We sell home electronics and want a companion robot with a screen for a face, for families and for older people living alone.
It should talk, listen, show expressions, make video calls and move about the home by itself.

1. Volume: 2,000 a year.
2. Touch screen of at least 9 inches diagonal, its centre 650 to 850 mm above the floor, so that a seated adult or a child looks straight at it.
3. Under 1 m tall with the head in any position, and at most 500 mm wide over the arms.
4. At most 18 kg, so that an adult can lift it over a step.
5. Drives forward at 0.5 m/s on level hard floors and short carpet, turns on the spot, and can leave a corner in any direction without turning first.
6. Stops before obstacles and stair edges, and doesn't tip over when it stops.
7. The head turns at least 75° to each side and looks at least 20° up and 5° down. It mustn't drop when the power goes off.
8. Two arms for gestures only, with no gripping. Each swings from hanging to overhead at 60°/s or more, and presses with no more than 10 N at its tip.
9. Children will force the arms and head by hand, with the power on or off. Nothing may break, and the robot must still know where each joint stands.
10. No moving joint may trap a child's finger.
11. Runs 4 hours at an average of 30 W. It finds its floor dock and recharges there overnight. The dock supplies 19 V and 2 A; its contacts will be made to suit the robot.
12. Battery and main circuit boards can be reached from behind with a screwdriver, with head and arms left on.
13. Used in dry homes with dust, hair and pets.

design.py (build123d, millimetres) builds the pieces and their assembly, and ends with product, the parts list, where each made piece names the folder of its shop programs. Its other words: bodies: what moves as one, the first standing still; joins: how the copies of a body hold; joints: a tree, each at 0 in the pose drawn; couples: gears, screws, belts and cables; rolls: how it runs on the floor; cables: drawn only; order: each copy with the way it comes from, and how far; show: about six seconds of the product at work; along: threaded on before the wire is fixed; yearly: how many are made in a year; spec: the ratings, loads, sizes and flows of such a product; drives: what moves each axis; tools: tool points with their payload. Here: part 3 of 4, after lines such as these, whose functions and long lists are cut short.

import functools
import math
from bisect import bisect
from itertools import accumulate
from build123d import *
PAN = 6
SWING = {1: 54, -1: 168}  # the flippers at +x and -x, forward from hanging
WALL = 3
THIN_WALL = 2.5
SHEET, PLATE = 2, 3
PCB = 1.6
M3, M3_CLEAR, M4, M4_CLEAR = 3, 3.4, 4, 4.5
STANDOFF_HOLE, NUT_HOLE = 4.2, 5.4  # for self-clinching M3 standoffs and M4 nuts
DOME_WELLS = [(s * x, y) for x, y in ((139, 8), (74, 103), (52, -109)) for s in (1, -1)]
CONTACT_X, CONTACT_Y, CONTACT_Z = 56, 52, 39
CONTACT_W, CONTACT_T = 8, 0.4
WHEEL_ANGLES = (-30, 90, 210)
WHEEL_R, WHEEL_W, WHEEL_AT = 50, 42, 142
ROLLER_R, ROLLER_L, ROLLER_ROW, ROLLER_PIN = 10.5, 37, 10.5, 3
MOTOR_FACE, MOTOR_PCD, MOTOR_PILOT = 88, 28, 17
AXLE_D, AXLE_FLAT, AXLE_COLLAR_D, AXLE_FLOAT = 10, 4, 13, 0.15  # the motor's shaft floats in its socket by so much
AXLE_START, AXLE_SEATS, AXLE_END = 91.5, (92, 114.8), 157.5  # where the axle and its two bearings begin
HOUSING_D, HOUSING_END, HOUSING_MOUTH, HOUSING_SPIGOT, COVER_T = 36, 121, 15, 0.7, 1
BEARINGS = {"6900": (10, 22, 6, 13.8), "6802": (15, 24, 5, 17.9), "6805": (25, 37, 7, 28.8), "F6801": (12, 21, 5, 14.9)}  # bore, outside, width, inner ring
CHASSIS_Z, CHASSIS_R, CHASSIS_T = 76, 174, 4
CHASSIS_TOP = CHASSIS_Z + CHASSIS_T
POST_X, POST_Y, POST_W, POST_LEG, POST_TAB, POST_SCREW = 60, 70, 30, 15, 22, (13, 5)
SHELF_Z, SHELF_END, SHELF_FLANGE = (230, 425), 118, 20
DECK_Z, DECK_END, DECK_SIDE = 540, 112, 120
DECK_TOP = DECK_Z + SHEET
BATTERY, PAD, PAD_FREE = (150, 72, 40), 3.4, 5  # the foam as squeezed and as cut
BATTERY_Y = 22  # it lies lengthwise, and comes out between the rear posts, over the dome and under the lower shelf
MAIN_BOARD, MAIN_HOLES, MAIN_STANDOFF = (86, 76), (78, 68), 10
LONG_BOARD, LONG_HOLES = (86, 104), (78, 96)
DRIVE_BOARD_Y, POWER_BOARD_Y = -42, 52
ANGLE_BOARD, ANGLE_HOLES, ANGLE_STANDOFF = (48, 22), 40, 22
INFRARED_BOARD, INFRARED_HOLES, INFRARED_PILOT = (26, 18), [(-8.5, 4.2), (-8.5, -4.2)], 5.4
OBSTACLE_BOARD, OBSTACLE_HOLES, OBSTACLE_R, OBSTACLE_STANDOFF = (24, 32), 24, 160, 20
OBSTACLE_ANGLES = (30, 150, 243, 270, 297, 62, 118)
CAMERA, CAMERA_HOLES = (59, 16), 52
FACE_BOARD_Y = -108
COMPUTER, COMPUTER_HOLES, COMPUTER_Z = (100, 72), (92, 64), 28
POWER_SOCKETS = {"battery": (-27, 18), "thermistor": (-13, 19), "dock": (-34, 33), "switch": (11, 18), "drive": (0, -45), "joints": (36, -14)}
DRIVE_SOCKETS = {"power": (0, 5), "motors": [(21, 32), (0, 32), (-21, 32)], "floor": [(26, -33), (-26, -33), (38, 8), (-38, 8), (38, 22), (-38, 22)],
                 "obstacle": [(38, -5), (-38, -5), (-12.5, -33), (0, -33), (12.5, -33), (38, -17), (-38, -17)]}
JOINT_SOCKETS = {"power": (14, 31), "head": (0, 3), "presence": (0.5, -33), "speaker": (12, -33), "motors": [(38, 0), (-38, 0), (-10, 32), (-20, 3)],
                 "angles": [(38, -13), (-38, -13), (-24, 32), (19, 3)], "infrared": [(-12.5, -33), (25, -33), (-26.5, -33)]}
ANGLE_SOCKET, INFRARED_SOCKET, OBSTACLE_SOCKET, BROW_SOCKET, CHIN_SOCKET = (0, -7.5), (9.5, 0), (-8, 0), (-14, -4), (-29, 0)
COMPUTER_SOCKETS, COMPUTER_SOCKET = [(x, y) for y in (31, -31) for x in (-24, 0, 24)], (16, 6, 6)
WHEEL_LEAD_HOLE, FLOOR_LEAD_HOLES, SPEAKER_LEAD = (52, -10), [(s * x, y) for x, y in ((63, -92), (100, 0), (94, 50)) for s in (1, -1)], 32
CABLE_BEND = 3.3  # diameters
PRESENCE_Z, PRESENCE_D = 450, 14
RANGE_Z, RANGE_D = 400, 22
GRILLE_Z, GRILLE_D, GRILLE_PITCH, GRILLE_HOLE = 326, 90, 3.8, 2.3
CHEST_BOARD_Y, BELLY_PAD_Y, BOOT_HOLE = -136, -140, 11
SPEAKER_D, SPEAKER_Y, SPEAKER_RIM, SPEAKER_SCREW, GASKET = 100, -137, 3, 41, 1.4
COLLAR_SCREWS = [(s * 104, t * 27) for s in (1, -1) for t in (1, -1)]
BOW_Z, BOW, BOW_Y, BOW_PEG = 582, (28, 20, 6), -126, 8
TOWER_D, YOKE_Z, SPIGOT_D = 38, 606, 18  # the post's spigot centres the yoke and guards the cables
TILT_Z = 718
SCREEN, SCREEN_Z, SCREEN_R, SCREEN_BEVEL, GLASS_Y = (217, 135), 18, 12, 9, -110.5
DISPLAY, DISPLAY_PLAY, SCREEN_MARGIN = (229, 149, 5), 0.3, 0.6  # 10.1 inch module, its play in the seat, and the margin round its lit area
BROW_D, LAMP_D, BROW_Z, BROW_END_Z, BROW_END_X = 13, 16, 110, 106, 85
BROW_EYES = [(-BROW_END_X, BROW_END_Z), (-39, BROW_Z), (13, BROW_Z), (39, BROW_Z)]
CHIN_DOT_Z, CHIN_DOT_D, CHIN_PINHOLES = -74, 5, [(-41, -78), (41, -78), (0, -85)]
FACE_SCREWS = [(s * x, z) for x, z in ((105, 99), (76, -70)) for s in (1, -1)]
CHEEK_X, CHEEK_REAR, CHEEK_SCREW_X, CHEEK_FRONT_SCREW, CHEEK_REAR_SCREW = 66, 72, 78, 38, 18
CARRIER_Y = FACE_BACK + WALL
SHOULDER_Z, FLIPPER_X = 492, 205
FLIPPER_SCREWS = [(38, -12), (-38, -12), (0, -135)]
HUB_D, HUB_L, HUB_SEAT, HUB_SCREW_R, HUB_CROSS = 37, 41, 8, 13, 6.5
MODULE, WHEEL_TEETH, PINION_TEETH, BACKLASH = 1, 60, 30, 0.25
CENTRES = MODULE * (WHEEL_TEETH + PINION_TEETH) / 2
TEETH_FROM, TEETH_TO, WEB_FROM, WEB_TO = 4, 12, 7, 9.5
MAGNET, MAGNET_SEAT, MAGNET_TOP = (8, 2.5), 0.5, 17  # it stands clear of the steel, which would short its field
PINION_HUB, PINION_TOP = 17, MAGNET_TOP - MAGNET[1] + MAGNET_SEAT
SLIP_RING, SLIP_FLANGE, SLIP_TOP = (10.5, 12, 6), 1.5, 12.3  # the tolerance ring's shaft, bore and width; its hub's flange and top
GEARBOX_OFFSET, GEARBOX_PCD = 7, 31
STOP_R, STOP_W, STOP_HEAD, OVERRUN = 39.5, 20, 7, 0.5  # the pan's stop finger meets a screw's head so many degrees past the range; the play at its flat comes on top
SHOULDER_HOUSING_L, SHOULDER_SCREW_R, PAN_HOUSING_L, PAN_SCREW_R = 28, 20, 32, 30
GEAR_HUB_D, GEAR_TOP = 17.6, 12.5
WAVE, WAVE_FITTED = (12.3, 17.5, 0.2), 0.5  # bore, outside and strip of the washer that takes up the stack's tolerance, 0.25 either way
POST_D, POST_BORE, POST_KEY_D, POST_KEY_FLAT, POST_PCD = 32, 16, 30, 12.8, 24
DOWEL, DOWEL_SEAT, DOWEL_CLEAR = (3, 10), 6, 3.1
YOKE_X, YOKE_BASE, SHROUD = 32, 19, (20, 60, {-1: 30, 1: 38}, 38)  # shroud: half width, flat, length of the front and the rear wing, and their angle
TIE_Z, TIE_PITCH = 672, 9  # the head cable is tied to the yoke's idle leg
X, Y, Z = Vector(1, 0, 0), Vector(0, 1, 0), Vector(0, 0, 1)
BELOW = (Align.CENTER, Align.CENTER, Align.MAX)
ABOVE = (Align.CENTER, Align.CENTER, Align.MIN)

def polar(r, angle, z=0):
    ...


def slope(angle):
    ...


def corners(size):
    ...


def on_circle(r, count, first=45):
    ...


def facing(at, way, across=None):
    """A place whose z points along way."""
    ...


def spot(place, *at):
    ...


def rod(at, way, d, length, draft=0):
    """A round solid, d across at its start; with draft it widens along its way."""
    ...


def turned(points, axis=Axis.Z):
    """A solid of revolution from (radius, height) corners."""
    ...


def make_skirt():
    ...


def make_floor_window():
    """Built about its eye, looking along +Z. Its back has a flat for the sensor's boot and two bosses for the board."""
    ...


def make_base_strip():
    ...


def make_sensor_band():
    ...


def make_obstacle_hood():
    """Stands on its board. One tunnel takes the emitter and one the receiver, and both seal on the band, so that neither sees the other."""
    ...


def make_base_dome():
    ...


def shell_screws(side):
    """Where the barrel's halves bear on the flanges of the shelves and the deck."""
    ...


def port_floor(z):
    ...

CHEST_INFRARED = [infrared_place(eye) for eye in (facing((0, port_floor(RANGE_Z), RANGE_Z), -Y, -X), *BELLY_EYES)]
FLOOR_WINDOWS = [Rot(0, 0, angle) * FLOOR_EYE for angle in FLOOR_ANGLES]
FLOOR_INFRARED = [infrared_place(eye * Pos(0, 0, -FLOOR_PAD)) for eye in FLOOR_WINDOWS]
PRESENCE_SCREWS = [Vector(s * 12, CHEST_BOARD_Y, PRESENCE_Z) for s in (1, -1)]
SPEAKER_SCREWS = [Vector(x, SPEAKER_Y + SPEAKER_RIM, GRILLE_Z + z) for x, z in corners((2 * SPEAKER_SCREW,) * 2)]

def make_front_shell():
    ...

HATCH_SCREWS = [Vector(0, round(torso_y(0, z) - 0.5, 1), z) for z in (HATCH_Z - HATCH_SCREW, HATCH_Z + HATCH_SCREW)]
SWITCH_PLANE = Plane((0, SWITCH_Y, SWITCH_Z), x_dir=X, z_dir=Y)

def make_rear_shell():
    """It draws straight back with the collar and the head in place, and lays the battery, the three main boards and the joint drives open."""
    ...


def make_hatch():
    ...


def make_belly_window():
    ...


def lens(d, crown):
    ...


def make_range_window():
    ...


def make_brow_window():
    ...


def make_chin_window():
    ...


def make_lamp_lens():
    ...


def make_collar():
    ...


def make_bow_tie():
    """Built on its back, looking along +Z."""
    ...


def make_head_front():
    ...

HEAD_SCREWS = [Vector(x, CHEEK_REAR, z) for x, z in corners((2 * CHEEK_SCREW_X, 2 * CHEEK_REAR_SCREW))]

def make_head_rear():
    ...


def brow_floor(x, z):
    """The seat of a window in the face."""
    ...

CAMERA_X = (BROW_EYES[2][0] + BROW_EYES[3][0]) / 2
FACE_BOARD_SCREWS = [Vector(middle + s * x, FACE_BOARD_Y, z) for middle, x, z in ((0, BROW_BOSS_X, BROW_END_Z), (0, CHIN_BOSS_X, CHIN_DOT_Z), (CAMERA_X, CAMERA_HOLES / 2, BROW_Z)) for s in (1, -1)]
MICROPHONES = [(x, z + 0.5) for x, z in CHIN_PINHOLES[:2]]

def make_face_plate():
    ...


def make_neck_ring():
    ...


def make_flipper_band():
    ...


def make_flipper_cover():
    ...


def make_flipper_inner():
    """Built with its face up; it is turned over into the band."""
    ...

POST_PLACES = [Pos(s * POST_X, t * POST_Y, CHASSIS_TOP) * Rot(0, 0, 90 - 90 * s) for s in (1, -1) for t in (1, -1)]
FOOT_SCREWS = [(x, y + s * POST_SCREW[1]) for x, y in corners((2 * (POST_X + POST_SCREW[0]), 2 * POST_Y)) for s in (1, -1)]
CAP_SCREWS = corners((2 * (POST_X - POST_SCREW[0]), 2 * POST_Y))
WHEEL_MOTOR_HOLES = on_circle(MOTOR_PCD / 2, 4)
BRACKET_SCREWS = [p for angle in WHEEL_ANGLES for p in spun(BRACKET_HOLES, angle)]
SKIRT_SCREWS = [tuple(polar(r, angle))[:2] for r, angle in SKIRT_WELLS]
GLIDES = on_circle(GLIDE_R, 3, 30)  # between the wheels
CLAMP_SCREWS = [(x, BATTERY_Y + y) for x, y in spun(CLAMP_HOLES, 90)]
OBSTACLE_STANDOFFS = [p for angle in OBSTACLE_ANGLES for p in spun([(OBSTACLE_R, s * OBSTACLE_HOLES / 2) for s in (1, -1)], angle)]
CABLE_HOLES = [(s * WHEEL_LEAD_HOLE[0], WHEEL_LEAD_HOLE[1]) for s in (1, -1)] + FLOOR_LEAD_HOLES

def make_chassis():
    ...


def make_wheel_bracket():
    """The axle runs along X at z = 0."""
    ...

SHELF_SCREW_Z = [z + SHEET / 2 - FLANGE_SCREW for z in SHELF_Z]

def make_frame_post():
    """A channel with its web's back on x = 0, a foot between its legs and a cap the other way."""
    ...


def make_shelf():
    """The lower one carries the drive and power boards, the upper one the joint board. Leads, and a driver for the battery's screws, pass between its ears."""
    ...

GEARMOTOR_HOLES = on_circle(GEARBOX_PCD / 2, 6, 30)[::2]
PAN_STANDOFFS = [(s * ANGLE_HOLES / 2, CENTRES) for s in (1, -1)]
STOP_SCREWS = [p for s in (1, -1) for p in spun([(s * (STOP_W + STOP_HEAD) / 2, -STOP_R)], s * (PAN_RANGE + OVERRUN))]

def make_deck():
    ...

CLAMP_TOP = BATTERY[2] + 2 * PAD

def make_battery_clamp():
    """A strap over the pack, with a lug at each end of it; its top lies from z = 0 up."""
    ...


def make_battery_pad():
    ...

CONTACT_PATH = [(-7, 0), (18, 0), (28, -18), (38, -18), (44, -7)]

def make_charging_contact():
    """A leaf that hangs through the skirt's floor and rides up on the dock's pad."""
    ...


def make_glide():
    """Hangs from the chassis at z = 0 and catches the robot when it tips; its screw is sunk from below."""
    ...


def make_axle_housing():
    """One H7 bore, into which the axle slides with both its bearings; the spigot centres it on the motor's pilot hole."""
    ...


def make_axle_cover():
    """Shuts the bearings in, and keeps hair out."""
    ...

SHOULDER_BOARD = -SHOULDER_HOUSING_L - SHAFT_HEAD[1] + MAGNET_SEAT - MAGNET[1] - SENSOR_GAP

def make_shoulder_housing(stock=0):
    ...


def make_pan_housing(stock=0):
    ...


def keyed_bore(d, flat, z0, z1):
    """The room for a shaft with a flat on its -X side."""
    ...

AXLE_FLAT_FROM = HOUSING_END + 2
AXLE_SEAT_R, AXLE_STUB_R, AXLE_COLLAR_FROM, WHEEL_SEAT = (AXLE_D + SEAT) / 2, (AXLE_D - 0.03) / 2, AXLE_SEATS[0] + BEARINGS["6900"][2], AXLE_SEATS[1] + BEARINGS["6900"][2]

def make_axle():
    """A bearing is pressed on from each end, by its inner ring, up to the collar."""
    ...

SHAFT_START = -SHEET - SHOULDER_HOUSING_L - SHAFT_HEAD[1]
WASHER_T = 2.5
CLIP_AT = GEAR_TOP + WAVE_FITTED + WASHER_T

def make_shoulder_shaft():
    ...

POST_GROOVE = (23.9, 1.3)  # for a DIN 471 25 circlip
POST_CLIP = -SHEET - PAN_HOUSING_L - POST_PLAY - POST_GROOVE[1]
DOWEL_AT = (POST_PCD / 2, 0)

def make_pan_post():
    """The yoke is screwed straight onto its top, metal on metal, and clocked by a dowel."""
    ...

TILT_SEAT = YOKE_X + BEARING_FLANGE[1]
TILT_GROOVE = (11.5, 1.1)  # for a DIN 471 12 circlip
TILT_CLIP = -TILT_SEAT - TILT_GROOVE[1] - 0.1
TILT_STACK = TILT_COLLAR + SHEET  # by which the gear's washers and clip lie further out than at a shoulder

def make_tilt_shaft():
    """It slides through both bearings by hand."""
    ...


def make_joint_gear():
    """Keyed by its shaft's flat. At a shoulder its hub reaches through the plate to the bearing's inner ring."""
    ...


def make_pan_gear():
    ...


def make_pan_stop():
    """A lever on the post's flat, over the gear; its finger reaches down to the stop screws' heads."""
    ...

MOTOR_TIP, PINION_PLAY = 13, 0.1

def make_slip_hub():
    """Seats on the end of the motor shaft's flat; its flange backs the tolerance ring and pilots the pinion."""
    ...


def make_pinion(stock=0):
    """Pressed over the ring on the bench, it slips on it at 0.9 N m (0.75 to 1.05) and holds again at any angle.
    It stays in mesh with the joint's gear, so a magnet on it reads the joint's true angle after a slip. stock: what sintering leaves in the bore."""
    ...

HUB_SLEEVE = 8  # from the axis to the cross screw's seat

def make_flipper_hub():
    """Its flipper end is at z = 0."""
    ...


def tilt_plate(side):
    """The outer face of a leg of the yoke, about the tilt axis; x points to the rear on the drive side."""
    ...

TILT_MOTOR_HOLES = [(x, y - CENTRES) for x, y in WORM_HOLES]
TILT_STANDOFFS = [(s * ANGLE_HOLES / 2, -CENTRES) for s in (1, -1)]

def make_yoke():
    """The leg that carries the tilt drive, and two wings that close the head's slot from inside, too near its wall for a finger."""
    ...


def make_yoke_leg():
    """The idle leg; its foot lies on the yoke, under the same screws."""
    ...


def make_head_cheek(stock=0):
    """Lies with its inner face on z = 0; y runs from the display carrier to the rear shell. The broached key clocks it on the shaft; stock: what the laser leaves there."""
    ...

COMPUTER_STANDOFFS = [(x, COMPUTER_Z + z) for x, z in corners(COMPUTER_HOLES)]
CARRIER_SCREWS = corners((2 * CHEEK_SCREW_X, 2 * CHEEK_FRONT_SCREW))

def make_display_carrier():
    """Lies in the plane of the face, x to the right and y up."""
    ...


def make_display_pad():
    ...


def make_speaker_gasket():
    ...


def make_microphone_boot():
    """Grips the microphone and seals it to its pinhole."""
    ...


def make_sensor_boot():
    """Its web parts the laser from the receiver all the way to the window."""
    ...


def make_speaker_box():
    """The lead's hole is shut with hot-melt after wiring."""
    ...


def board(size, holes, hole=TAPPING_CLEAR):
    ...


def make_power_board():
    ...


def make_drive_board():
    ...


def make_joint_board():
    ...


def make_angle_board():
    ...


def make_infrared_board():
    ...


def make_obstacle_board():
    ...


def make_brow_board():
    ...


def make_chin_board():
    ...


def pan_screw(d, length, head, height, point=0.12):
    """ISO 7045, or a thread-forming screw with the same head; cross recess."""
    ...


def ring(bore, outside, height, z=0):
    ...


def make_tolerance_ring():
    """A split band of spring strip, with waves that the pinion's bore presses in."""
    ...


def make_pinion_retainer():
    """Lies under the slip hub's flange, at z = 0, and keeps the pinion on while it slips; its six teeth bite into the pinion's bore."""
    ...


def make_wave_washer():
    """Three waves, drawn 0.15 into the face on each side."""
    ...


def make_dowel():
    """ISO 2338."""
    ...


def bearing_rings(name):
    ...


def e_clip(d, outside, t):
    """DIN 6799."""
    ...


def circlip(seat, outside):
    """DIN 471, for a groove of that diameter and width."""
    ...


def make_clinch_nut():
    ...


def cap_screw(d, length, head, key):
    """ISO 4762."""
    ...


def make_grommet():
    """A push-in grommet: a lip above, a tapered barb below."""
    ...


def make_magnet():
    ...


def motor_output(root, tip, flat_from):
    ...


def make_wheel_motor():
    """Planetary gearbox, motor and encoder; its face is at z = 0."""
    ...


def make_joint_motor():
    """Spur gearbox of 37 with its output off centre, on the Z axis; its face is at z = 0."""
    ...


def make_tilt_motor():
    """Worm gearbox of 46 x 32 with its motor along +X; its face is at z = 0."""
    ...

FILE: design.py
ROLLER_PLACES = [Rot(0, 0, 90 * k + 45 * row) * facing((WHEEL_R - ROLLER_R, 0, ROLLER_ROW * (2 * row - 1)), Y, X) for row in (0, 1) for k in range(4)]


def roller_body(gap=0):
    end = math.sqrt(WHEEL_R ** 2 - (ROLLER_L / 2) ** 2) - WHEEL_R + ROLLER_R + gap
    with BuildPart() as body:
        with BuildSketch(Plane.XZ):
            with BuildLine():
                arc = ThreePointArc((end, -ROLLER_L / 2 - gap / 3), (ROLLER_R + gap, 0), (end, ROLLER_L / 2 + gap / 3))
                Polyline(arc @ 1, (0, (arc @ 1).Y), (0, (arc @ 0).Y), arc @ 0)
            make_face()
        revolve(axis=Axis.Z)
    return body.part


def make_omni_roller():
    with BuildPart() as roller:
        add(roller_body())
        Hole(ROLLER_PIN / 2 + 0.05)
    return roller.part


WHEEL_HUB = AXLE_END + 0.5 - WHEEL_AT  # the screw clamps hub and inner ring against the axle's collar, and puts no load on the balls


def make_omni_frame():
    with BuildPart() as frame:
        for s in (1, -1):
            with Locations((0, 0, s * ROLLER_ROW)):
                Cylinder(WHEEL_R - 2.5, 2 * (WHEEL_HUB - ROLLER_ROW))
        Cylinder(24, 2 * ROLLER_ROW)
        add([roller_body(0.9).moved(place) for place in ROLLER_PLACES] + [Solid.make_box(12, 16, ROLLER_L, Plane((0, -8, -ROLLER_L / 2))).moved(place) for place in ROLLER_PLACES], mode=Mode.SUBTRACT)
        add([rod((0, 0, -ROLLER_L / 2 - 2), Z, ROLLER_PIN, ROLLER_L + 4).moved(place) for place in ROLLER_PLACES])
        add(rod((0, 0, 0), -Z, 13.6, WHEEL_AT - WHEEL_SEAT))
        add([rod((x, y, WHEEL_HUB), Z, 6, 1.6) for x, y in on_circle(38, 4, 0) + on_circle(15, 4)])
        add([keyed_bore(AXLE_D + 0.04, AXLE_FLAT + 0.02, -30, 30), rod((0, 0, -30), Z, AXLE_D + 0.04, 30 + AXLE_FLAT_FROM + 0.5 - WHEEL_AT)], mode=Mode.SUBTRACT)
    return frame.part


def slab(size, radius):
    with BuildPart() as part:
        with BuildSketch():
            RectangleRounded(*size[:2], radius)
        extrude(amount=size[2])
    return part.part


def make_speaker():
    """The front of its rim is at z = 0."""
    r = SPEAKER_D / 2
    with BuildPart() as speaker:
        add(turned([(0, 9), (9, 13), (r - 7, 0), (r, 0), (r, SPEAKER_RIM), (r - 7, SPEAKER_RIM), (r - 10, 10), (22, 22), (26, 22), (26, 36), (0, 36)]))
    return speaker.part


def make_computer():
    with BuildPart() as computer:
        add(board(COMPUTER, corners(COMPUTER_HOLES)))
        with Locations((0, 0, PCB)):
            Box(32, 32, 3, align=ABOVE)
            with GridLocations(4.4, 0, 8, 1):  # heat sink
                Box(1.2, 32, 11, align=ABOVE)
            with Locations(COMPUTER_SOCKETS):
                Box(*COMPUTER_SOCKET, align=ABOVE)
    return computer.part


CAMERA_SOCKET = (9, 4.5, 4)


def make_camera():
    """Two lenses on one board, with the USB bridge and its socket behind."""
    with BuildPart() as camera:
        add(board(CAMERA, on_circle(CAMERA_HOLES / 2, 2, 0)))
        with Locations([(x - CAMERA_X, 0, PCB) for x, _ in BROW_EYES[2:]]):
            Box(10, 10, 3, align=ABOVE)
            Cylinder(4, 6.7, align=ABOVE)
        Box(*CAMERA_SOCKET, align=BELOW)
        with Locations((12, 0), (-12, 0)):
            Box(7, 7, 1, align=BELOW)
    return camera.part


def make_presence_sensor():
    """Its board's face is at z = 0."""
    with BuildPart() as sensor:
        add(board((32, 18), on_circle(12, 2, 0)).moved(Pos(0, 0, -PCB)))
        Cylinder(4.2, 7, align=ABOVE)
        with Locations((0, -5, -PCB)):
            Box(8, 5, 5, align=BELOW)
    return sensor.part


def make_presence_lens():
    """The module's own Fresnel cap; its rim is at z = 0."""
    wall, tube = 0.6, CHEST_BOARD_Y - port_floor(PRESENCE_Z)
    with BuildPart() as cap:
        add([rod((0, 0, 0), Z, PRESENCE_D, tube), lens(PRESENCE_D, 1.6).moved(Pos(0, 0, tube))])
        add([rod((0, 0, 0), Z, PRESENCE_D - 2 * wall, tube), lens(PRESENCE_D - 2 * wall, 1.6).moved(Pos(0, 0, tube - wall))], mode=Mode.SUBTRACT)
    return cap.part


def make_main_switch():
    with BuildPart() as switch:
        Box(19, 12.7, 11, align=BELOW)
        Box(7.8, 4.8, 17.1, align=BELOW)
        Box(21, 15, 2, align=ABOVE)
        with BuildSketch(Plane.XZ):
            Polygon((-8.3, 2), (8.3, 2), (8.3, 5), (-8.3, 3), align=None)
        extrude(amount=5, both=True)
    return switch.part


# ---------------------------------------------------------------- Places

WHEEL_UNITS = [facing((0, 0, WHEEL_R), polar(1, angle), -Z) for angle in WHEEL_ANGLES]
SIDES = (1, -1)
SHOULDERS = [facing((s * DECK_SIDE, 0, SHOULDER_Z), X * s, Y * s) for s in SIDES]
SWUNG = [place * Rot(0, 0, -s * SWING[s]) for s, place in zip(SIDES, SHOULDERS)]
FLIPPERS = [place * Pos(0, 0, FLIPPER_X - DECK_SIDE) for place in SWUNG]
DECK = Pos(0, 0, DECK_TOP)
NECK = Rot(0, 0, PAN)
TILT = NECK * Pos(0, 0, YOKE_Z) * tilt_plate(1).location
GEAR_STACKS = [*SWUNG, TILT * Pos(0, 0, TILT_STACK)]
FACE = NECK * Pos(0, 0, TILT_Z)


def meshed(plate, toward, gear_angle):
    """The place of the pinion that lies toward that side of a gear, with a gap facing the gear's tooth."""
    return plate * Pos(polar(CENTRES, toward)) * Rot(0, 0, toward + 180 + (toward - gear_angle) * WHEEL_TEETH / PINION_TEETH + 180 / PINION_TEETH)


PINIONS = [meshed(place, -90, -s * SWING[s]) for s, place in zip(SIDES, SHOULDERS)] + [meshed(DECK, 90, PAN), meshed(TILT, -90, 0)]
JOINT_MOTORS = [place * Pos(0, -CENTRES, -SHEET) for place in (*SHOULDERS, DECK * Rot(0, 0, 180))]
TILT_MOTOR = TILT * Pos(0, -CENTRES, -SHEET)
ANGLE_BOARDS = [place * Pos(0, 0, SHOULDER_BOARD - SHEET - PCB) for place in SHOULDERS]
ANGLE_BOARDS += [plate * facing((0, s * CENTRES, ANGLE_STANDOFF - SHEET + PCB), -Z, X * s) for plate, s in ((DECK, 1), (TILT, -1))]
DRIVE_BOARD, POWER_BOARD = (Pos(0, y, SHELF_Z[0] + MAIN_STANDOFF) for y in (DRIVE_BOARD_Y, POWER_BOARD_Y))
JOINT_BOARD = Pos(0, 0, SHELF_Z[1] + MAIN_STANDOFF)
MAIN_BOARDS = [(DRIVE_BOARD, corners(MAIN_HOLES)), (POWER_BOARD, corners(LONG_HOLES)), (JOINT_BOARD, corners(MAIN_HOLES))]
PACK = Pos(0, BATTERY_Y, CHASSIS_TOP) * Rot(0, 0, 90)
OBSTACLE_BOARDS = [Rot(0, 0, angle) * Pos(OBSTACLE_R, 0, CHASSIS_Z + OBSTACLE_STANDOFF) for angle in OBSTACLE_ANGLES]
BROW_PLACE, CHIN_PLACE = (FACE * facing((0, FACE_BOARD_Y + PCB, z), -Y, X) for z in (BROW_END_Z, CHIN_DOT_Z))
CAMERA_PLACE = BROW_PLACE * Pos(CAMERA_X, BROW_Z - BROW_END_Z)
COMPUTER_PLACE = FACE * facing((0, CARRIER_Y + MAIN_STANDOFF, COMPUTER_Z), Y, X)
PRESENCE_PLACE = facing((0, CHEST_BOARD_Y, PRESENCE_Z), -Y, X)
SPEAKER_PLACE = facing((0, SPEAKER_Y, GRILLE_Z), Y, X)
CONTACTS = [Pos(s * CONTACT_X, CONTACT_Y, CONTACT_Z) for s in SIDES]


def row(place, points, z=0, way=Z):
    """Places at points on a face, each with its z along way."""
    return [place * facing((x, y, z), way, X) for x, y in points]


FLOOR = Location()

if __name__ == "__main__":
    m4x6, m4x8, m3x6, m3x10 = *(pan_screw(4, length, 8, 3.1) for length in (6, 8)), *(pan_screw(3, length, 5.6, 2.4) for length in (6, 10))
    tapping, short_tapping, sensor_tapping, big_tapping = *(pan_screw(2.9, length, 5.5, 2.4, 0.8) for length in (9.5, 8, 6.5)), pan_screw(4.2, 13, 8, 3.5, 0.8)
    standoff, tall_standoff, angle_standoff = (ring(M3, STANDOFF_HOLE, length) for length in (MAIN_STANDOFF, OBSTACLE_STANDOFF, ANGLE_STANDOFF))
    end_washer, spring_washer, wave_washer, shaft_clip, magnet = ring(4.3, 12, 1), ring(13, 24, WASHER_T), make_wave_washer(), e_clip(9, 18.5, 1.1), make_magnet()
    axle_rings, shoulder_rings, pan_rings, tilt_rings = (bearing_rings(name) for name in BEARINGS)
    axle_seats = [unit * Pos(0, 0, z) for unit in WHEEL_UNITS for z in AXLE_SEATS]
    shoulder_seats = [unit * Pos(0, 0, z - SHEET) for unit in SHOULDERS for z in (-SHOULDER_HOUSING_L, -5)]
    pan_seats = [DECK * Pos(0, 0, z - SHEET) for z in (-PAN_HOUSING_L, -7)]
    tilt_seats = [FACE * facing(X * s * (TILT_SEAT - 5), X * s) for s in SIDES]
    wheel_motor, wheel_output, joint_motor, joint_output = make_wheel_motor(), motor_output(-8, 12, 3), make_joint_motor(), motor_output(-6, SHEET + MOTOR_TIP, SHEET + TEETH_FROM)
    omni_frame, omni_roller, axle, axle_housing, wheel_bracket = make_omni_frame(), make_omni_roller(), make_axle(), make_axle_housing(), make_wheel_bracket()
    frame_post, shelf, battery_pad, contact, head_cheek = make_frame_post(), make_shelf(), make_battery_pad(), make_charging_contact(), make_head_cheek()
    sensor_band, floor_window, brow_window, axle_cover = make_sensor_band(), make_floor_window(), make_brow_window(), make_axle_cover()
    sensor_boot, microphone_boot, obstacle_hood = make_sensor_boot(), make_microphone_boot(), make_obstacle_hood()
    infrared_board, obstacle_board, angle_board, pinion = make_infrared_board(), make_obstacle_board(), make_angle_board(), make_pinion()
    shoulder_housing, shoulder_shaft, joint_gear, slip_hub, tolerance_ring = make_shoulder_housing(), make_shoulder_shaft(), make_joint_gear(), make_slip_hub(), make_tolerance_ring()
    nut, stop_screw, m3x40, grommet = make_clinch_nut(), cap_screw(M4, 6, STOP_HEAD, 3), cap_screw(M3, 40, 5.5, 2.5), make_grommet()
    pinion_retainer, glide = make_pinion_retainer(), make_glide()
    flipper_hub, flipper_inner, flipper_band, flipper_cover = make_flipper_hub(), make_flipper_inner(), make_flipper_band(), make_flipper_cover()

    assembly = Compound(children=[
        Pos(0, 0, CHASSIS_Z) * make_chassis(),  # Chassis-1
        *[place * grommet for place in row(FLOOR, CABLE_HOLES, CHASSIS_Z)],  # Grommet
        *[Rot(0, 0, angle) * Pos(0, 0, WHEEL_R) * wheel_bracket for angle in WHEEL_ANGLES],  # Wheel bracket
        *[place * m4x8 for place in row(FLOOR, BRACKET_SCREWS, CHASSIS_Z - PLATE, -Z)],  # Bracket screw
        *[unit * Pos(0, 0, MOTOR_FACE) * wheel_motor for unit in WHEEL_UNITS],  # Wheel motor
        *[unit * Pos(0, 0, MOTOR_FACE) * wheel_output for unit in WHEEL_UNITS],  # Wheel motor shaft
        *[unit * axle_housing for unit in WHEEL_UNITS],  # Axle housing
        *[unit * Pos(0, 0, HOUSING_END) * axle_cover for unit in WHEEL_UNITS],  # Axle cover
        *[place * m3x40 for unit in WHEEL_UNITS for place in row(unit, WHEEL_MOTOR_HOLES, HOUSING_END + COVER_T)],  # Axle housing screw
        *[place * axle_rings[0] for place in axle_seats],  # Axle bearing inner
        *[place * axle_rings[1] for place in axle_seats],  # Axle bearing outer
        *[unit * axle for unit in WHEEL_UNITS],  # Axle
        *[unit * Pos(0, 0, WHEEL_AT) * omni_frame for unit in WHEEL_UNITS],  # Omni wheel
        *[unit * Pos(0, 0, WHEEL_AT) * place * omni_roller for unit in WHEEL_UNITS for place in ROLLER_PLACES],  # Omni roller
        *[unit * Pos(0, 0, WHEEL_AT + WHEEL_HUB) * end_washer for unit in WHEEL_UNITS],  # Wheel washer
        *[unit * Pos(0, 0, WHEEL_AT + WHEEL_HUB + 1) * m4x8 for unit in WHEEL_UNITS],  # Wheel screw
        *[PACK * Pos(0, 0, z) * battery_pad for z in (0, CLAMP_TOP - PAD_FREE)],  # Battery pad
        PACK * Pos(0, 0, PAD) * slab(BATTERY, 8),  # Battery-1
        PACK * Pos(0, 0, CLAMP_TOP) * make_battery_clamp(),  # Battery clamp-1

        *[place * m4x6 for place in row(FLOOR, CLAMP_SCREWS, CHASSIS_TOP + SHEET)],  # Clamp screw
        *[place * standoff for pcb, holes in MAIN_BOARDS for place in row(pcb, holes, -MAIN_STANDOFF)],  # Board standoff
        DRIVE_BOARD * make_drive_board(),  # Drive board-1
        POWER_BOARD * make_power_board(),  # Power board-1
        JOINT_BOARD * make_joint_board(),  # Joint board-1
        *[place * m3x6 for pcb, holes in MAIN_BOARDS for place in row(pcb, holes, PCB)],  # Board screw
        *[place * tall_standoff for place in row(FLOOR, OBSTACLE_STANDOFFS, CHASSIS_Z)],  # Obstacle standoff
        *[place * obstacle_board for place in OBSTACLE_BOARDS],  # Obstacle board
        *[place * obstacle_hood for place in OBSTACLE_BOARDS],  # Obstacle hood
        *[place * m3x6 for place in row(FLOOR, OBSTACLE_STANDOFFS, CHASSIS_Z + OBSTACLE_STANDOFF + PCB)],  # Obstacle screw
        make_skirt(),  # Skirt-1
        *[place * m4x8 for place in row(FLOOR, SKIRT_SCREWS, CHASSIS_Z - WALL, -Z)],  # Skirt screw
        *[place * glide for place in row(FLOOR, GLIDES, CHASSIS_Z)],  # Glide
        *[place * m4x8 for place in row(FLOOR, GLIDES, CHASSIS_Z - WALL, -Z)],  # Glide screw
        *[place * floor_window for place in FLOOR_WINDOWS],  # Floor window
        *[place * infrared_board for place in FLOOR_INFRARED + CHEST_INFRARED],  # Infrared board
        *[place * Pos(0, 0, PCB) * sensor_boot for place in FLOOR_INFRARED + CHEST_INFRARED],  # Sensor boot
        *[place * sensor_tapping for pcb in FLOOR_INFRARED + CHEST_INFRARED for place in row(pcb, INFRARED_HOLES, 0, -Z)],  # Infrared screw
        *[place * contact for place in CONTACTS],  # Charging contact
        *[place * Pos(0, 0, CONTACT_T) * short_tapping for place in CONTACTS],  # Contact screw
        make_base_strip(),  # Base strip-1
        *[Rot(0, 0, angle) * sensor_band for angle in (0, 180)],  # Sensor band
        make_base_dome(),  # Base dome-1
        *[place * m4x8 for place in row(FLOOR, DOME_WELLS, CHASSIS_TOP + WALL)],  # Dome screw
        *[place * frame_post for place in POST_PLACES],  # Frame post
        *[place * nut for place in row(FLOOR, CAP_SCREWS, DECK_Z - SHEET, -Z)],  # Post nut
        *[place * m4x6 for place in row(FLOOR, FOOT_SCREWS, CHASSIS_TOP + SHEET)],  # Foot screw
        *[Pos(0, 0, z) * shelf for z in SHELF_Z],  # Shelf
        *[facing((s * (POST_X - SHEET), t * POST_Y, z), X * -s) * nut for z in SHELF_SCREW_Z for s in SIDES for t in SIDES],  # Shelf nut
        *[facing(at - Y * SHEET, -Y) * nut for at in shell_screws(1)],  # Shell nut
        *[facing((s * (POST_X + SHEET), t * POST_Y, z), X * s) * m4x6 for z in SHELF_SCREW_Z for s in SIDES for t in SIDES],  # Shelf screw
        Pos(0, 0, DECK_Z) * make_deck(),  # Deck-1
        *[place * nut for place in row(DECK, COLLAR_SCREWS + STOP_SCREWS, -SHEET, -Z)],  # Deck nut
        *[place * stop_screw for place in row(DECK, STOP_SCREWS)],  # Stop screw
        *[place * m4x6 for place in row(DECK, CAP_SCREWS)],  # Deck screw
        *[unit * Pos(0, 0, -SHEET) * shoulder_housing for unit in SHOULDERS],  # Shoulder housing
        DECK * Pos(0, 0, -SHEET) * make_pan_housing(),  # Pan housing-1
        *[place * tapping for unit, r in (*((u, SHOULDER_SCREW_R) for u in SHOULDERS), (DECK, PAN_SCREW_R)) for place in row(unit, on_circle(r, 4))],  # Housing screw
        *[place * shoulder_rings[0] for place in shoulder_seats],  # Shoulder bearing inner
        *[place * shoulder_rings[1] for place in shoulder_seats],  # Shoulder bearing outer
        *[place * shoulder_shaft for place in SWUNG],  # Shoulder shaft
        *[place * joint_gear for place in (*SWUNG, TILT * facing((0, 0, TEETH_FROM + TEETH_TO), -Z, X))],  # Joint gear
        *[place * Pos(0, 0, GEAR_TOP) * wave_washer for place in GEAR_STACKS],  # Wave washer
        *[place * Pos(0, 0, GEAR_TOP + WAVE_FITTED) * spring_washer for place in GEAR_STACKS],  # Spring washer
        *[place * Pos(0, 0, CLIP_AT) * shaft_clip for place in GEAR_STACKS],  # Spring clip
        *[place * joint_motor for place in JOINT_MOTORS],  # Joint motor
        *[place * Pos(0, 0, -SHEET) * joint_output for place in PINIONS[:3]],  # Joint motor shaft
        *[place * m3x6 for motor in JOINT_MOTORS for place in row(motor * Pos(0, -GEARBOX_OFFSET), GEARMOTOR_HOLES, SHEET)],  # Motor screw
        *[place * slip_hub for place in PINIONS],  # Slip hub
        *[place * Pos(0, 0, TEETH_FROM + SLIP_FLANGE) * tolerance_ring for place in PINIONS],  # Tolerance ring
        *[place * pinion for place in PINIONS],  # Pinion
        *[place * Pos(0, 0, TEETH_FROM) * pinion_retainer for place in PINIONS],  # Pinion retainer
        *[place * magnet for place in [p * Pos(0, 0, SHAFT_START + MAGNET_SEAT - MAGNET[1]) for p in SWUNG] + [p * Pos(0, 0, PINION_TOP - MAGNET_SEAT) for p in PINIONS[2:]]],  # Angle magnet
        *[place * angle_standoff for place in row(DECK, PAN_STANDOFFS, -SHEET) + row(TILT, TILT_STANDOFFS, -SHEET)],  # Angle standoff
        *[place * angle_board for place in ANGLE_BOARDS],  # Angle board
        *[place * tapping for pcb in ANGLE_BOARDS[:2] for place in row(pcb, on_circle(ANGLE_HOLES / 2, 2, 0), 0, -Z)],  # Shoulder board screw
        *[place * m3x6 for pcb in ANGLE_BOARDS[2:] for place in row(pcb, on_circle(ANGLE_HOLES / 2, 2, 0), 0, -Z)],  # Neck board screw
        *[place * pan_rings[0] for place in pan_seats],  # Pan bearing inner
        *[place * pan_rings[1] for place in pan_seats],  # Pan bearing outer
        NECK * DECK * make_pan_post(),  # Pan post-1
        NECK * DECK * make_pan_gear(),  # Pan gear-1
        NECK * DECK * Pos(0, 0, TEETH_TO) * make_pan_stop(),  # Pan stop-1
        NECK * DECK * Pos(0, 0, POST_CLIP + 0.1) * circlip(POST_GROOVE, 28.6),  # Post circlip-1
        make_front_shell(),  # Front shell-1
        *[facing(at + Y * SHEET, Y) * big_tapping for at in shell_screws(-1)],  # Front shell screw
        PRESENCE_PLACE * make_presence_lens(),  # Presence lens-1
        facing((0, port_floor(RANGE_Z), RANGE_Z), -Y) * make_range_window(),  # Range window-1
        make_belly_window(),  # Belly window-1
        PRESENCE_PLACE * make_presence_sensor(),  # Presence sensor-1
        *[facing(at + Y * PCB, Y) * tapping for at in PRESENCE_SCREWS],  # Presence screw
        SPEAKER_PLACE * Pos(0, 0, -GASKET) * make_speaker_gasket(),  # Speaker gasket-1
        SPEAKER_PLACE * make_speaker(),  # Speaker-1
        SPEAKER_PLACE * Pos(0, 0, SPEAKER_RIM) * make_speaker_box(),  # Speaker box-1
        *[facing(at + Y * THIN_WALL, Y) * tapping for at in SPEAKER_SCREWS],  # Speaker screw
        make_rear_shell(),  # Rear shell-1
        *[facing(at + Y * WALL, Y) * m4x8 for at in shell_screws(1)],  # Rear shell screw
        SWITCH_PLANE.location * make_main_switch(),  # Main switch-1
        make_hatch(),  # Hatch-1
        *[facing(at, Y) * tapping for at in HATCH_SCREWS],  # Hatch screw
        make_collar(),  # Collar-1
        *[place * m4x8 for place in row(DECK, COLLAR_SCREWS, WALL)],  # Collar screw
        facing((0, BOW_Y, BOW_Z), -Y, X) * make_bow_tie(),  # Bow tie-1
        NECK * make_neck_ring(),  # Neck ring-1
        NECK * Pos(0, 0, YOKE_Z) * make_yoke(),  # Yoke-1
        NECK * Pos(0, 0, YOKE_Z + SHEET) * make_yoke_leg(),  # Yoke leg-1
        NECK * Pos(*DOWEL_AT, YOKE_Z - DOWEL_SEAT) * make_dowel(),  # Yoke dowel-1
        *[place * m3x10 for place in row(NECK, on_circle(POST_PCD / 2, 4), YOKE_Z + 2 * SHEET)],  # Yoke screw
        *[place * tilt_rings[0] for place in tilt_seats],  # Tilt bearing inner
        *[place * tilt_rings[1] for place in tilt_seats],  # Tilt bearing outer
        TILT_MOTOR * make_tilt_motor(),  # Tilt motor-1
        PINIONS[3] * Pos(0, 0, -SHEET) * joint_output,  # Tilt motor shaft-1
        *[place * m3x6 for place in row(TILT, TILT_MOTOR_HOLES)],  # Tilt motor screw
        TILT * Pos(0, 0, -YOKE_X) * make_tilt_shaft(),  # Tilt shaft-1
        TILT * Pos(0, 0, TILT_CLIP + 0.1 - YOKE_X) * circlip(TILT_GROOVE, 14.8),  # Tilt clip-1
        *[FACE * facing(X * s * CHEEK_X, X * s, Z * -s) * head_cheek for s in SIDES],  # Head cheek
        *[FACE * facing(at - Y * SHEET, -Y) * nut for at in HEAD_SCREWS],  # Cheek nut
        *[FACE * facing(X * s * (CHEEK_X + SHEET), X * s) * end_washer for s in SIDES],  # Cheek washer
        *[FACE * facing(X * s * (CHEEK_X + SHEET + 1), X * s) * m4x6 for s in SIDES],  # Cheek screw
        FACE * make_face_plate(),  # Face plate-1
        *[FACE * facing((x, brow_floor(x, z), z), -Y) * brow_window for x, z in BROW_EYES],  # Brow window
        FACE * facing((BROW_END_X, brow_floor(BROW_END_X, BROW_END_Z), BROW_END_Z), -Y) * make_lamp_lens(),  # Lamp lens-1
        FACE * facing((0, brow_floor(0, CHIN_DOT_Z), CHIN_DOT_Z), -Y) * make_chin_window(),  # Chin window-1
        BROW_PLACE * make_brow_board(),  # Brow board-1
        CAMERA_PLACE * make_camera(),  # Camera-1
        CHIN_PLACE * make_chin_board(),  # Chin board-1
        *[CHIN_PLACE * Pos(x, z - CHIN_DOT_Z, PCB) * microphone_boot for x, z in MICROPHONES],  # Microphone boot
        *[FACE * facing(at + Y * PCB, Y) * short_tapping for at in FACE_BOARD_SCREWS],  # Face board screw
        FACE * facing((0, GLASS_Y, SCREEN_Z), Y, X) * slab(DISPLAY, 2),  # Display-1
        FACE * facing((0, CARRIER_Y, SCREEN_Z), -Y, X) * make_display_pad(),  # Display pad-1
        FACE * make_head_front(),  # Head front-1
        FACE * facing((0, CARRIER_Y + SHEET, 0), -Y, X) * make_display_carrier(),  # Display carrier-1
        *[FACE * facing((x, CARRIER_Y, z), -Y) * nut for x, z in CARRIER_SCREWS],  # Carrier nut
        *[FACE * facing((x, CARRIER_Y + SHEET, z), Y) * tapping for x, z in FACE_SCREWS],  # Face screw
        *[FACE * facing((x, CARRIER_Y, z), Y) * standoff for x, z in COMPUTER_STANDOFFS],  # Computer standoff
        COMPUTER_PLACE * make_computer(),  # Computer-1
        *[place * m3x6 for place in row(COMPUTER_PLACE, corners(COMPUTER_HOLES), PCB)],  # Computer screw
        *[FACE * facing((x, CARRIER_Y + 2 * SHEET, z), Y) * m4x6 for x, z in CARRIER_SCREWS],  # Carrier screw
        FACE * make_head_rear(),  # Head rear-1
        *[FACE * facing(at + Y * WALL, Y) * m4x8 for at in HEAD_SCREWS],  # Head screw
        *[place * Pos(0, 0, -HUB_SEAT) * flipper_hub for place in FLIPPERS],  # Flipper hub
        *[place * Rot(0, 180, 0) * flipper_inner for place in FLIPPERS],  # Flipper inner
        *[place * tapping for flipper in FLIPPERS for place in row(flipper, on_circle(HUB_SCREW_R, 3, 0), THIN_WALL - HUB_SEAT)],  # Hub screw
        *[place * flipper_band for place in FLIPPERS],  # Flipper band
        *[place * flipper_cover for place in FLIPPERS],  # Flipper cover
        *[place * tapping for flipper in FLIPPERS for place in row(flipper, FLIPPER_SCREWS, -1 - THIN_WALL, -Z)],  # Flipper screw
        *[place * facing((0.4 - HUB_SLEEVE, 0, -HUB_SEAT - HUB_CROSS), -X) * m3x10 for place in FLIPPERS],  # Cross screw
    ])


# ---------------------------------------------------------------- Cables


def xyz(v, digits=4):
    return [round(c, digits) for c in v]


# Diameter, cores and colour
PACK_LEAD, WIRE, PAIR, THIN_PAIR, WHEEL_LEAD = (4.5, 2, "red"), (2, 1, "red"), (3, 2, "red"), (2.5, 2, "red"), (3.5, 6, "black")
DRIVE_TRUNK, JOINT_TRUNK, HEAD_CABLE = (6, 6, "black"), (6, 8, "black"), (5, 7, "black")
RANGER_LEAD, SENSOR_LEAD, THREE_CORE = (2.5, 5, "grey"), (2.5, 4, "grey"), (2.5, 3, "grey")
DISPLAY_LEAD, BROW_LEAD, CHIN_LEAD, USB_LEAD = (3, 20, "grey"), (3, 5, "grey"), (3.5, 6, "grey"), (3, 4, "grey")


def cable(kind, *path):
    """A cable through corners that are rounded; a name in the path is the body that carries what follows it."""
    (d, cores, colour), body, points = kind, "frame", []
    for item in path:
        if isinstance(item, str):
            body = item
        else:
            points.append((body, Vector(item)))
    ways = [(b - a).normalized() for (_, a), (_, b) in zip(points, points[1:])]
    through = [(*points[0], ways[0])]
    for (body, corner), before, after in zip(points[1:], ways, ways[1:]):
        reach = CABLE_BEND * d * slope(before.get_angle(after) / 2)
        for at, way in ((corner - before * reach, before), (corner + after * reach, after)):
            if (at - through[-1][1]).length > 1:
                through.append((body, at, way))
    return {"d": d, "cores": cores, "finish": f"{colour} plastic", "through": [[body, xyz(at, 2), xyz(way)] for body, at, way in [*through, (*points[-1], ways[-1])]]}


def plug(place, at, rise, top=PCB):
    """From a socket straight out of its board; a negative rise leaves from the board's back."""
    face = top if rise > 0 else 0
    return [spot(place, *at, face), spot(place, *at, face + rise)]


def down_to(place, at, z):
    """From that height down into a socket on a level board."""
    return plug(place, at, z - place.position.Z - PCB)[::-1]


def within(place, *points):
    return [spot(place, *p) for p in points]


def to_computer(number, rise):
    return plug(COMPUTER_PLACE, COMPUTER_SOCKETS[number], rise, PCB + COMPUTER_SOCKET[2])[::-1]


def riser(at, low, high):
    return [(*at, low), (*at, high)]


def wheel_lead(k):
    side, (x, y), across = (1, 1, -1)[k], WHEEL_LEAD_HOLE, polar(1, WHEEL_ANGLES[k] + 90)
    hole, high = (side * x, y + (-2, 2, 0)[k]), 268 if k == 1 else 262
    tail, low = polar(11.5, WHEEL_ANGLES[k], WHEEL_R), CHASSIS_Z - 5.5
    way = Z + across * math.copysign(slope(30), across.dot(Vector(hole)))
    return cable(WHEEL_LEAD, tail + way.normalized() * 12, tail + way * (low - WHEEL_R), *riser(hole, low, high), *down_to(DRIVE_BOARD, DRIVE_SOCKETS["motors"][k], high))


def floor_lead(k):
    start, bend = plug(FLOOR_INFRARED[k], INFRARED_SOCKET, -18)
    return cable(RANGER_LEAD, start, bend, *riser(FLOOR_LEAD_HOLES[k], bend.Z, 274), *down_to(DRIVE_BOARD, DRIVE_SOCKETS["floor"][k], 274))


def obstacle_lead(k):
    """The three in front rise through the shelf's window, the others between the posts."""
    place, at = OBSTACLE_BOARDS[k], DRIVE_SOCKETS["obstacle"][k]
    side, low, high = math.copysign(1, at[0]), 118 if k > 4 else 115, 264
    way = [(side * 88, 112, low), *riser((side * 88, -40), low, high)] if k > 4 else riser((side * 84, -22) if k < 2 else (at[0], -94), low, high)
    return cable(SENSOR_LEAD, *down_to(place, OBSTACLE_SOCKET, low)[::-1], *way, *down_to(DRIVE_BOARD, at, high))


def dock_lead(k):
    side, (x, y), hole = SIDES[k], POWER_SOCKETS["dock"], Vector(FLOOR_LEAD_HOLES[4 + k])
    tab = plug(CONTACTS[k], (0, CONTACT_PATH[0][0] + 1.5), 10, CONTACT_T)
    return cable(WIRE, *tab, *riser((hole.X + 2 * side, hole.Y - 3), 62, 266), (side * 46, 46, 266), *down_to(POWER_BOARD, (x + 2 * side, y), 266))


def pack_lead(kind, start, at, socket, high):
    """From the top of the pack, past the lower shelf behind the post."""
    return cable(kind, *riser(start, CHASSIS_TOP + PAD + BATTERY[2], 150), *riser(at, 195, high), *down_to(POWER_BOARD, POWER_SOCKETS[socket], high))


def belly_lead(k):
    side = SIDES[k]
    return cable(RANGER_LEAD, *plug(CHEST_INFRARED[k + 1], INFRARED_SOCKET, -20), (side * 47, -76, 300), *riser((side * 24, -74), 400, 458), *down_to(JOINT_BOARD, JOINT_SOCKETS["infrared"][k + 1], 458))


# Rails
#   Pack, 14.4 V (12 to 16.8), 8.9 A with every driver at its limit: XT30 plug (15 A) and 10 A fuse on the power board; its thermistor has a lead of its own.
#   Dock, 19 V 2 A: the two contacts' wires, a 3 A fuse and a surge diode, to the charger on the power board, which gives 2 A up to 16.8 V through a 3 A fuse, ends the charge,
#     and stops while the thermistor is too hot, too cold or unplugged. A diode keeps the contacts dead off the dock; the DOCKED line tells the joint board of the dock.
#   Motors, 14.4 V pulsed down to 12 V, 5.8 A on the drive trunk and 1.3 A on the joint trunk (10 A plugs): the power board's transistor switch. It conducts only while the main
#     switch is on and the drive board raises its enable line; without either all seven motors stop. The enable line leaves the computer on.
#   Main switch, 1.8 A: a 2.5 A fuse of its own, ahead of its lead and 3 A plug; it feeds both converters.
#   12 V (10.4 V on a flat pack), 1 A: converter on the power board, both trunks and the head cable, to the controllers and the computer.
#   5 V, 1.5 A: converter on the power board, joint trunk and head cable, to the display, the cameras and the presence sensor.
#   3.3 V, 0.5 A: a converter on the drive board and one on the joint board, for their controllers and sensors; the computer feeds the face's boards.
# Loads
#   Wheel motors: a DRV8871 each on the drive board, limited to 2 A; a six-core lead each, which also takes the encoder to two inputs.
#     The controller ramps every start and stop at 1.5 m/s2, under the 2 m/s2 that would lift a wheel; from 0.5 m/s that takes 100 mm, the sensors' delay included.
#   Shoulder, pan and tilt motors: a DRV8870 each on the joint board, limited to 0.25 A (shoulders) and 0.36 A, about a third of stall; a two-core lead each.
#     The controller reads the pan's and tilt's current, and backs off when the head is held. There are no brakes and no fan.
#   Six floor boards: a five-core lead each to the drive board's I2C bus, which also carries the tilt sensor. They range the floor 260 from the middle:
#     140 before the wheels going forward, and 80 at the least, straight toward a wheel, where the controller keeps to 0.3 m/s and stops in 45.
#   Seven obstacle boards: a four-core lead each to an input of the drive board.
#   Three chest boards: a five-core lead each to the joint board's I2C bus. Four angle boards and the presence sensor: a lead each to an input of the joint board.
#   Speaker: the computer's amplifier, through the head cable and the joint board. Display, camera module, brow board and chin board: a lead each to the computer.
#   The head cable and the tilt motor's and tilt sensor's leads pass the pan post's bore, where they twist with the pan.
#   Sockets of one board that carry different rails differ in series or in number of pins.
# Plugs, and the ties through the slots of the posts and of the yoke's idle leg, aren't drawn
CABLES = [
    pack_lead(PACK_LEAD, (-25, 84), (-54, 95), "battery", 288),
    pack_lead(THIN_PAIR, (-18, 89), (-53, 103), "thermistor", 296),
    *[dock_lead(k) for k in range(2)],
    cable(PAIR, *within(SWITCH_PLANE.location, (0, 0, -17.1), (0, 0, -45)), *down_to(POWER_BOARD, POWER_SOCKETS["switch"], 290)),
    cable(DRIVE_TRUNK, *plug(POWER_BOARD, POWER_SOCKETS["drive"], 42), *plug(DRIVE_BOARD, DRIVE_SOCKETS["power"], 42)[::-1]),
    cable(JOINT_TRUNK, *plug(POWER_BOARD, POWER_SOCKETS["joints"], 38), *riser((55, POST_Y), 310, 360), *riser((22, 76), 400, 474), *down_to(JOINT_BOARD, JOINT_SOCKETS["power"], 474)),
    *[wheel_lead(k) for k in range(3)],
    *[floor_lead(k) for k in range(6)],
    *[obstacle_lead(k) for k in range(7)],
    *[cable(THIN_PAIR, spot(JOINT_MOTORS[k], 0, 6, -49.5), *down_to(JOINT_BOARD, JOINT_SOCKETS["motors"][k], SHOULDER_Z - CENTRES + 6)) for k in range(2)],
    *[cable(THREE_CORE, *plug(ANGLE_BOARDS[k], ANGLE_SOCKET, -20), *down_to(JOINT_BOARD, JOINT_SOCKETS["angles"][k], 470)) for k in range(2)],
    cable(THIN_PAIR, *within(JOINT_MOTORS[2], (10, -GEARBOX_OFFSET, -49.5), (10, -GEARBOX_OFFSET, -62)), *down_to(JOINT_BOARD, JOINT_SOCKETS["motors"][2], 458)),
    cable(THREE_CORE, *plug(ANGLE_BOARDS[2], ANGLE_SOCKET, -16), (-54, 26, 574), (-54, 26, 500), *down_to(JOINT_BOARD, JOINT_SOCKETS["angles"][2], 462)),
    cable(RANGER_LEAD, *plug(CHEST_INFRARED[0], INFRARED_SOCKET, -30), (-14, -66, 405), (-14, -66, 456), *down_to(JOINT_BOARD, JOINT_SOCKETS["infrared"][0], 456)),
    *[belly_lead(k) for k in range(2)],
    cable(THREE_CORE, *within(PRESENCE_PLACE, (0, -5, -PCB - 5), (0, -5, -25)), *down_to(JOINT_BOARD, JOINT_SOCKETS["presence"], 458)),
    cable(PAIR, *within(SPEAKER_PLACE, (0, SPEAKER_LEAD, 15.5), (0, SPEAKER_LEAD, 70)), (12, -66, 400), (12, -66, 460), *down_to(JOINT_BOARD, JOINT_SOCKETS["speaker"], 460)),
    cable(HEAD_CABLE, *plug(JOINT_BOARD, JOINT_SOCKETS["head"], 60), "pan", *within(NECK, (0, 2.8, 625), (4.8 - YOKE_X, TIE_PITCH, 655), (4.8 - YOKE_X, TIE_PITCH, 690), (-14, 24, 712), (-14, 24, 742)),
          "tilt", *within(FACE, (-14, -30, 24)), *to_computer(1, 24)),
    cable(THIN_PAIR, *plug(JOINT_BOARD, JOINT_SOCKETS["motors"][3], 22), (-4, -3, 490), "pan", *within(NECK, (-4, -3, 622), (-24, 0, 624), (-20, 50, 630), (-16, 76, 650), (15.5, 76, 684)),
          spot(TILT_MOTOR, 62, 11, -14.5)),
    cable(THREE_CORE, *plug(JOINT_BOARD, JOINT_SOCKETS["angles"][3], 22), (4, -3, 490), "pan", *within(NECK, (4, -3, 625), (14, -32, 640), (70, -32, 640)),
          *plug(ANGLE_BOARDS[3], ANGLE_SOCKET, -17)[::-1]),
    cable(DISPLAY_LEAD, "tilt", *within(FACE, (24, GLASS_Y + DISPLAY[2], -38), (24, -70, -38)), *to_computer(2, 15)),
    cable(BROW_LEAD, "tilt", *plug(BROW_PLACE, BROW_SOCKET, -38), *to_computer(4, 17)),
    cable(USB_LEAD, "tilt", *within(CAMERA_PLACE, (0, 0, -CAMERA_SOCKET[2]), (0, 0, -38)), *to_computer(5, 17)),
    cable(CHIN_LEAD, "tilt", *plug(CHIN_PLACE, CHIN_SOCKET, -38), *to_computer(0, 17)),
]


# ---------------------------------------------------------------- Product

WHITE, SILVER, BLACK, ZINC = "#f2f0f3 plastic", "#d3d6d9 paint", "#0c0c0e plastic", "zinc steel"
MADE = {
    ("ABS", WHITE): ["Base strip", "Base dome", "Front shell", "Rear shell", "Hatch", "Flipper inner", "Flipper cover", "Bow tie"],
    ("ABS", SILVER): ["Collar", "Neck ring", "Head front", "Head rear", "Face plate"],
    ("ABS", "#e2e3e4 paint"): ["Skirt"],
    ("ABS", "dark grey plastic"): ["Speaker box"],
    ("PC", BLACK): ["Sensor band", "Floor window", "Belly window", "Flipper band"],  # a dye that passes infrared
    ("PC", "#cfc8b4 plastic"): ["Lamp lens"],  # opal
    ("acrylic", BLACK): ["Range window", "Brow window", "Chin window"],  # smoked, not black: light and infrared pass
    ("PA6-GF30", "black plastic"): ["Flipper hub"],
    ("PBT-GF30", "black plastic"): ["Shoulder housing", "Pan housing"],  # takes up no moisture, so the seats keep their press
    ("acetal (POM)", "white plastic"): ["Joint gear", "Pan gear", "Glide"],
    ("sintered steel", "steel"): ["Pinion", "Slip hub"],
    ("steel DC01", ZINC): ["Frame post", "Shelf", "Battery clamp", "Head cheek", "Axle cover"],
    ("structural steel S355", ZINC): ["Chassis", "Wheel bracket", "Deck", "Pan stop"],
    ("structural steel S355", "blackened steel"): ["Yoke", "Yoke leg"],
    ("aluminium 5052-H32", "aluminium"): ["Display carrier"],
    ("free-cutting steel 11SMnPb30", "blackened steel"): ["Axle", "Shoulder shaft", "Tilt shaft"],
    ("aluminium 6061-T6", "aluminium"): ["Pan post", "Axle housing"],
    ("silicone", "black rubber"): ["Sensor boot", "Microphone boot"],
    ("rubber", "black rubber"): ["Obstacle hood"],
    ("phosphor bronze", "nickel"): ["Charging contact"],
    ("foam", "black foam"): ["Battery pad", "Display pad", "Speaker gasket"],
    ("FR4", "green plastic"): ["Power board", "Drive board", "Joint board", "Angle board", "Infrared board", "Obstacle board", "Brow board", "Chin board"],
}
# Machine screws come with a thread-locking patch (DIN 267-28)
STANDARD = {
    "ISO7045 M4x6": ["Clamp screw", "Foot screw", "Shelf screw", "Deck screw", "Cheek screw", "Carrier screw"],
    "ISO7045 M4x8": ["Wheel screw", "Bracket screw", "Skirt screw", "Glide screw", "Dome screw", "Rear shell screw", "Collar screw", "Head screw"],
    "ISO4762 M4x6": ["Stop screw"],
    "CLINCH M4": ["Post nut", "Shelf nut", "Shell nut", "Deck nut", "Cheek nut", "Carrier nut"],
    "ISO7045 M3x6": ["Board screw", "Obstacle screw", "Motor screw", "Neck board screw", "Tilt motor screw", "Computer screw"],
    "ISO7045 M3x10": ["Cross screw", "Yoke screw"],
    "ISO4762 M3x40": ["Axle housing screw"],
    "TAPPING 2.9x9.5": ["Housing screw", "Shoulder board screw", "Presence screw", "Speaker screw", "Hatch screw", "Face screw", "Hub screw", "Flipper screw"],
    "TAPPING 2.9x8": ["Contact screw", "Face board screw"],
    "TAPPING 2.9x6.5": ["Infrared screw"],
    "TAPPING 4.2x13": ["Front shell screw"],
    "ISO2338 3x10": ["Yoke dowel"],
    "STANDOFF M3x10": ["Board standoff", "Computer standoff"],
    "STANDOFF M3x20": ["Obstacle standoff"],
    "STANDOFF M3x22": ["Angle standoff"],
    "BEARING 6900": ["Axle bearing inner", "Axle bearing outer"],
    "BEARING 6802": ["Shoulder bearing inner", "Shoulder bearing outer"],
    "BEARING 6805": ["Pan bearing inner", "Pan bearing outer"],
    "ISO7089 M12": ["Spring washer"],
    "DIN6799 9": ["Spring clip"],
    "MAGNET 8x2.5": ["Angle magnet"],  # magnetised across its diameter
    "SWITCH rocker": ["Main switch"],
}


def m3_holes(points, depth):
    return [{"male": False, "d": M3, "pitch": 0.5, "from": [x, y, 0], "to": [x, y, -depth]} for x, y in points]


def unit(bought, material, grams, finish=None, **more):
    return {"bought": bought, "material": material, "finish": finish or material, "grams": grams, **more}


WHEEL_GEARMOTOR = "planetary gear motor 36 mm, 12 V 18 W, 51:1, 100 rpm, 1.2 N m, stall 3.5 A, with two-channel Hall encoder"
JOINT_GEARMOTOR = "spur gear motor 37 mm, 12 V 2 W, 131:1, 32 rpm, 0.4 N m, stall 1 A"
WORM_GEARMOTOR = "self-locking worm gear motor 46 x 32, 12 V 2 W, 200:1, 16 rpm, 0.6 N m, stall 1 A"
OMNI_WHEEL = f"double-row omni wheel {2 * WHEEL_R} x {WHEEL_W}, {AXLE_D} mm D bore, 20 kg"
PRESENCE_MODULE = "passive infrared sensor module with Fresnel cap 14 mm, 5 V 0.1 mA"
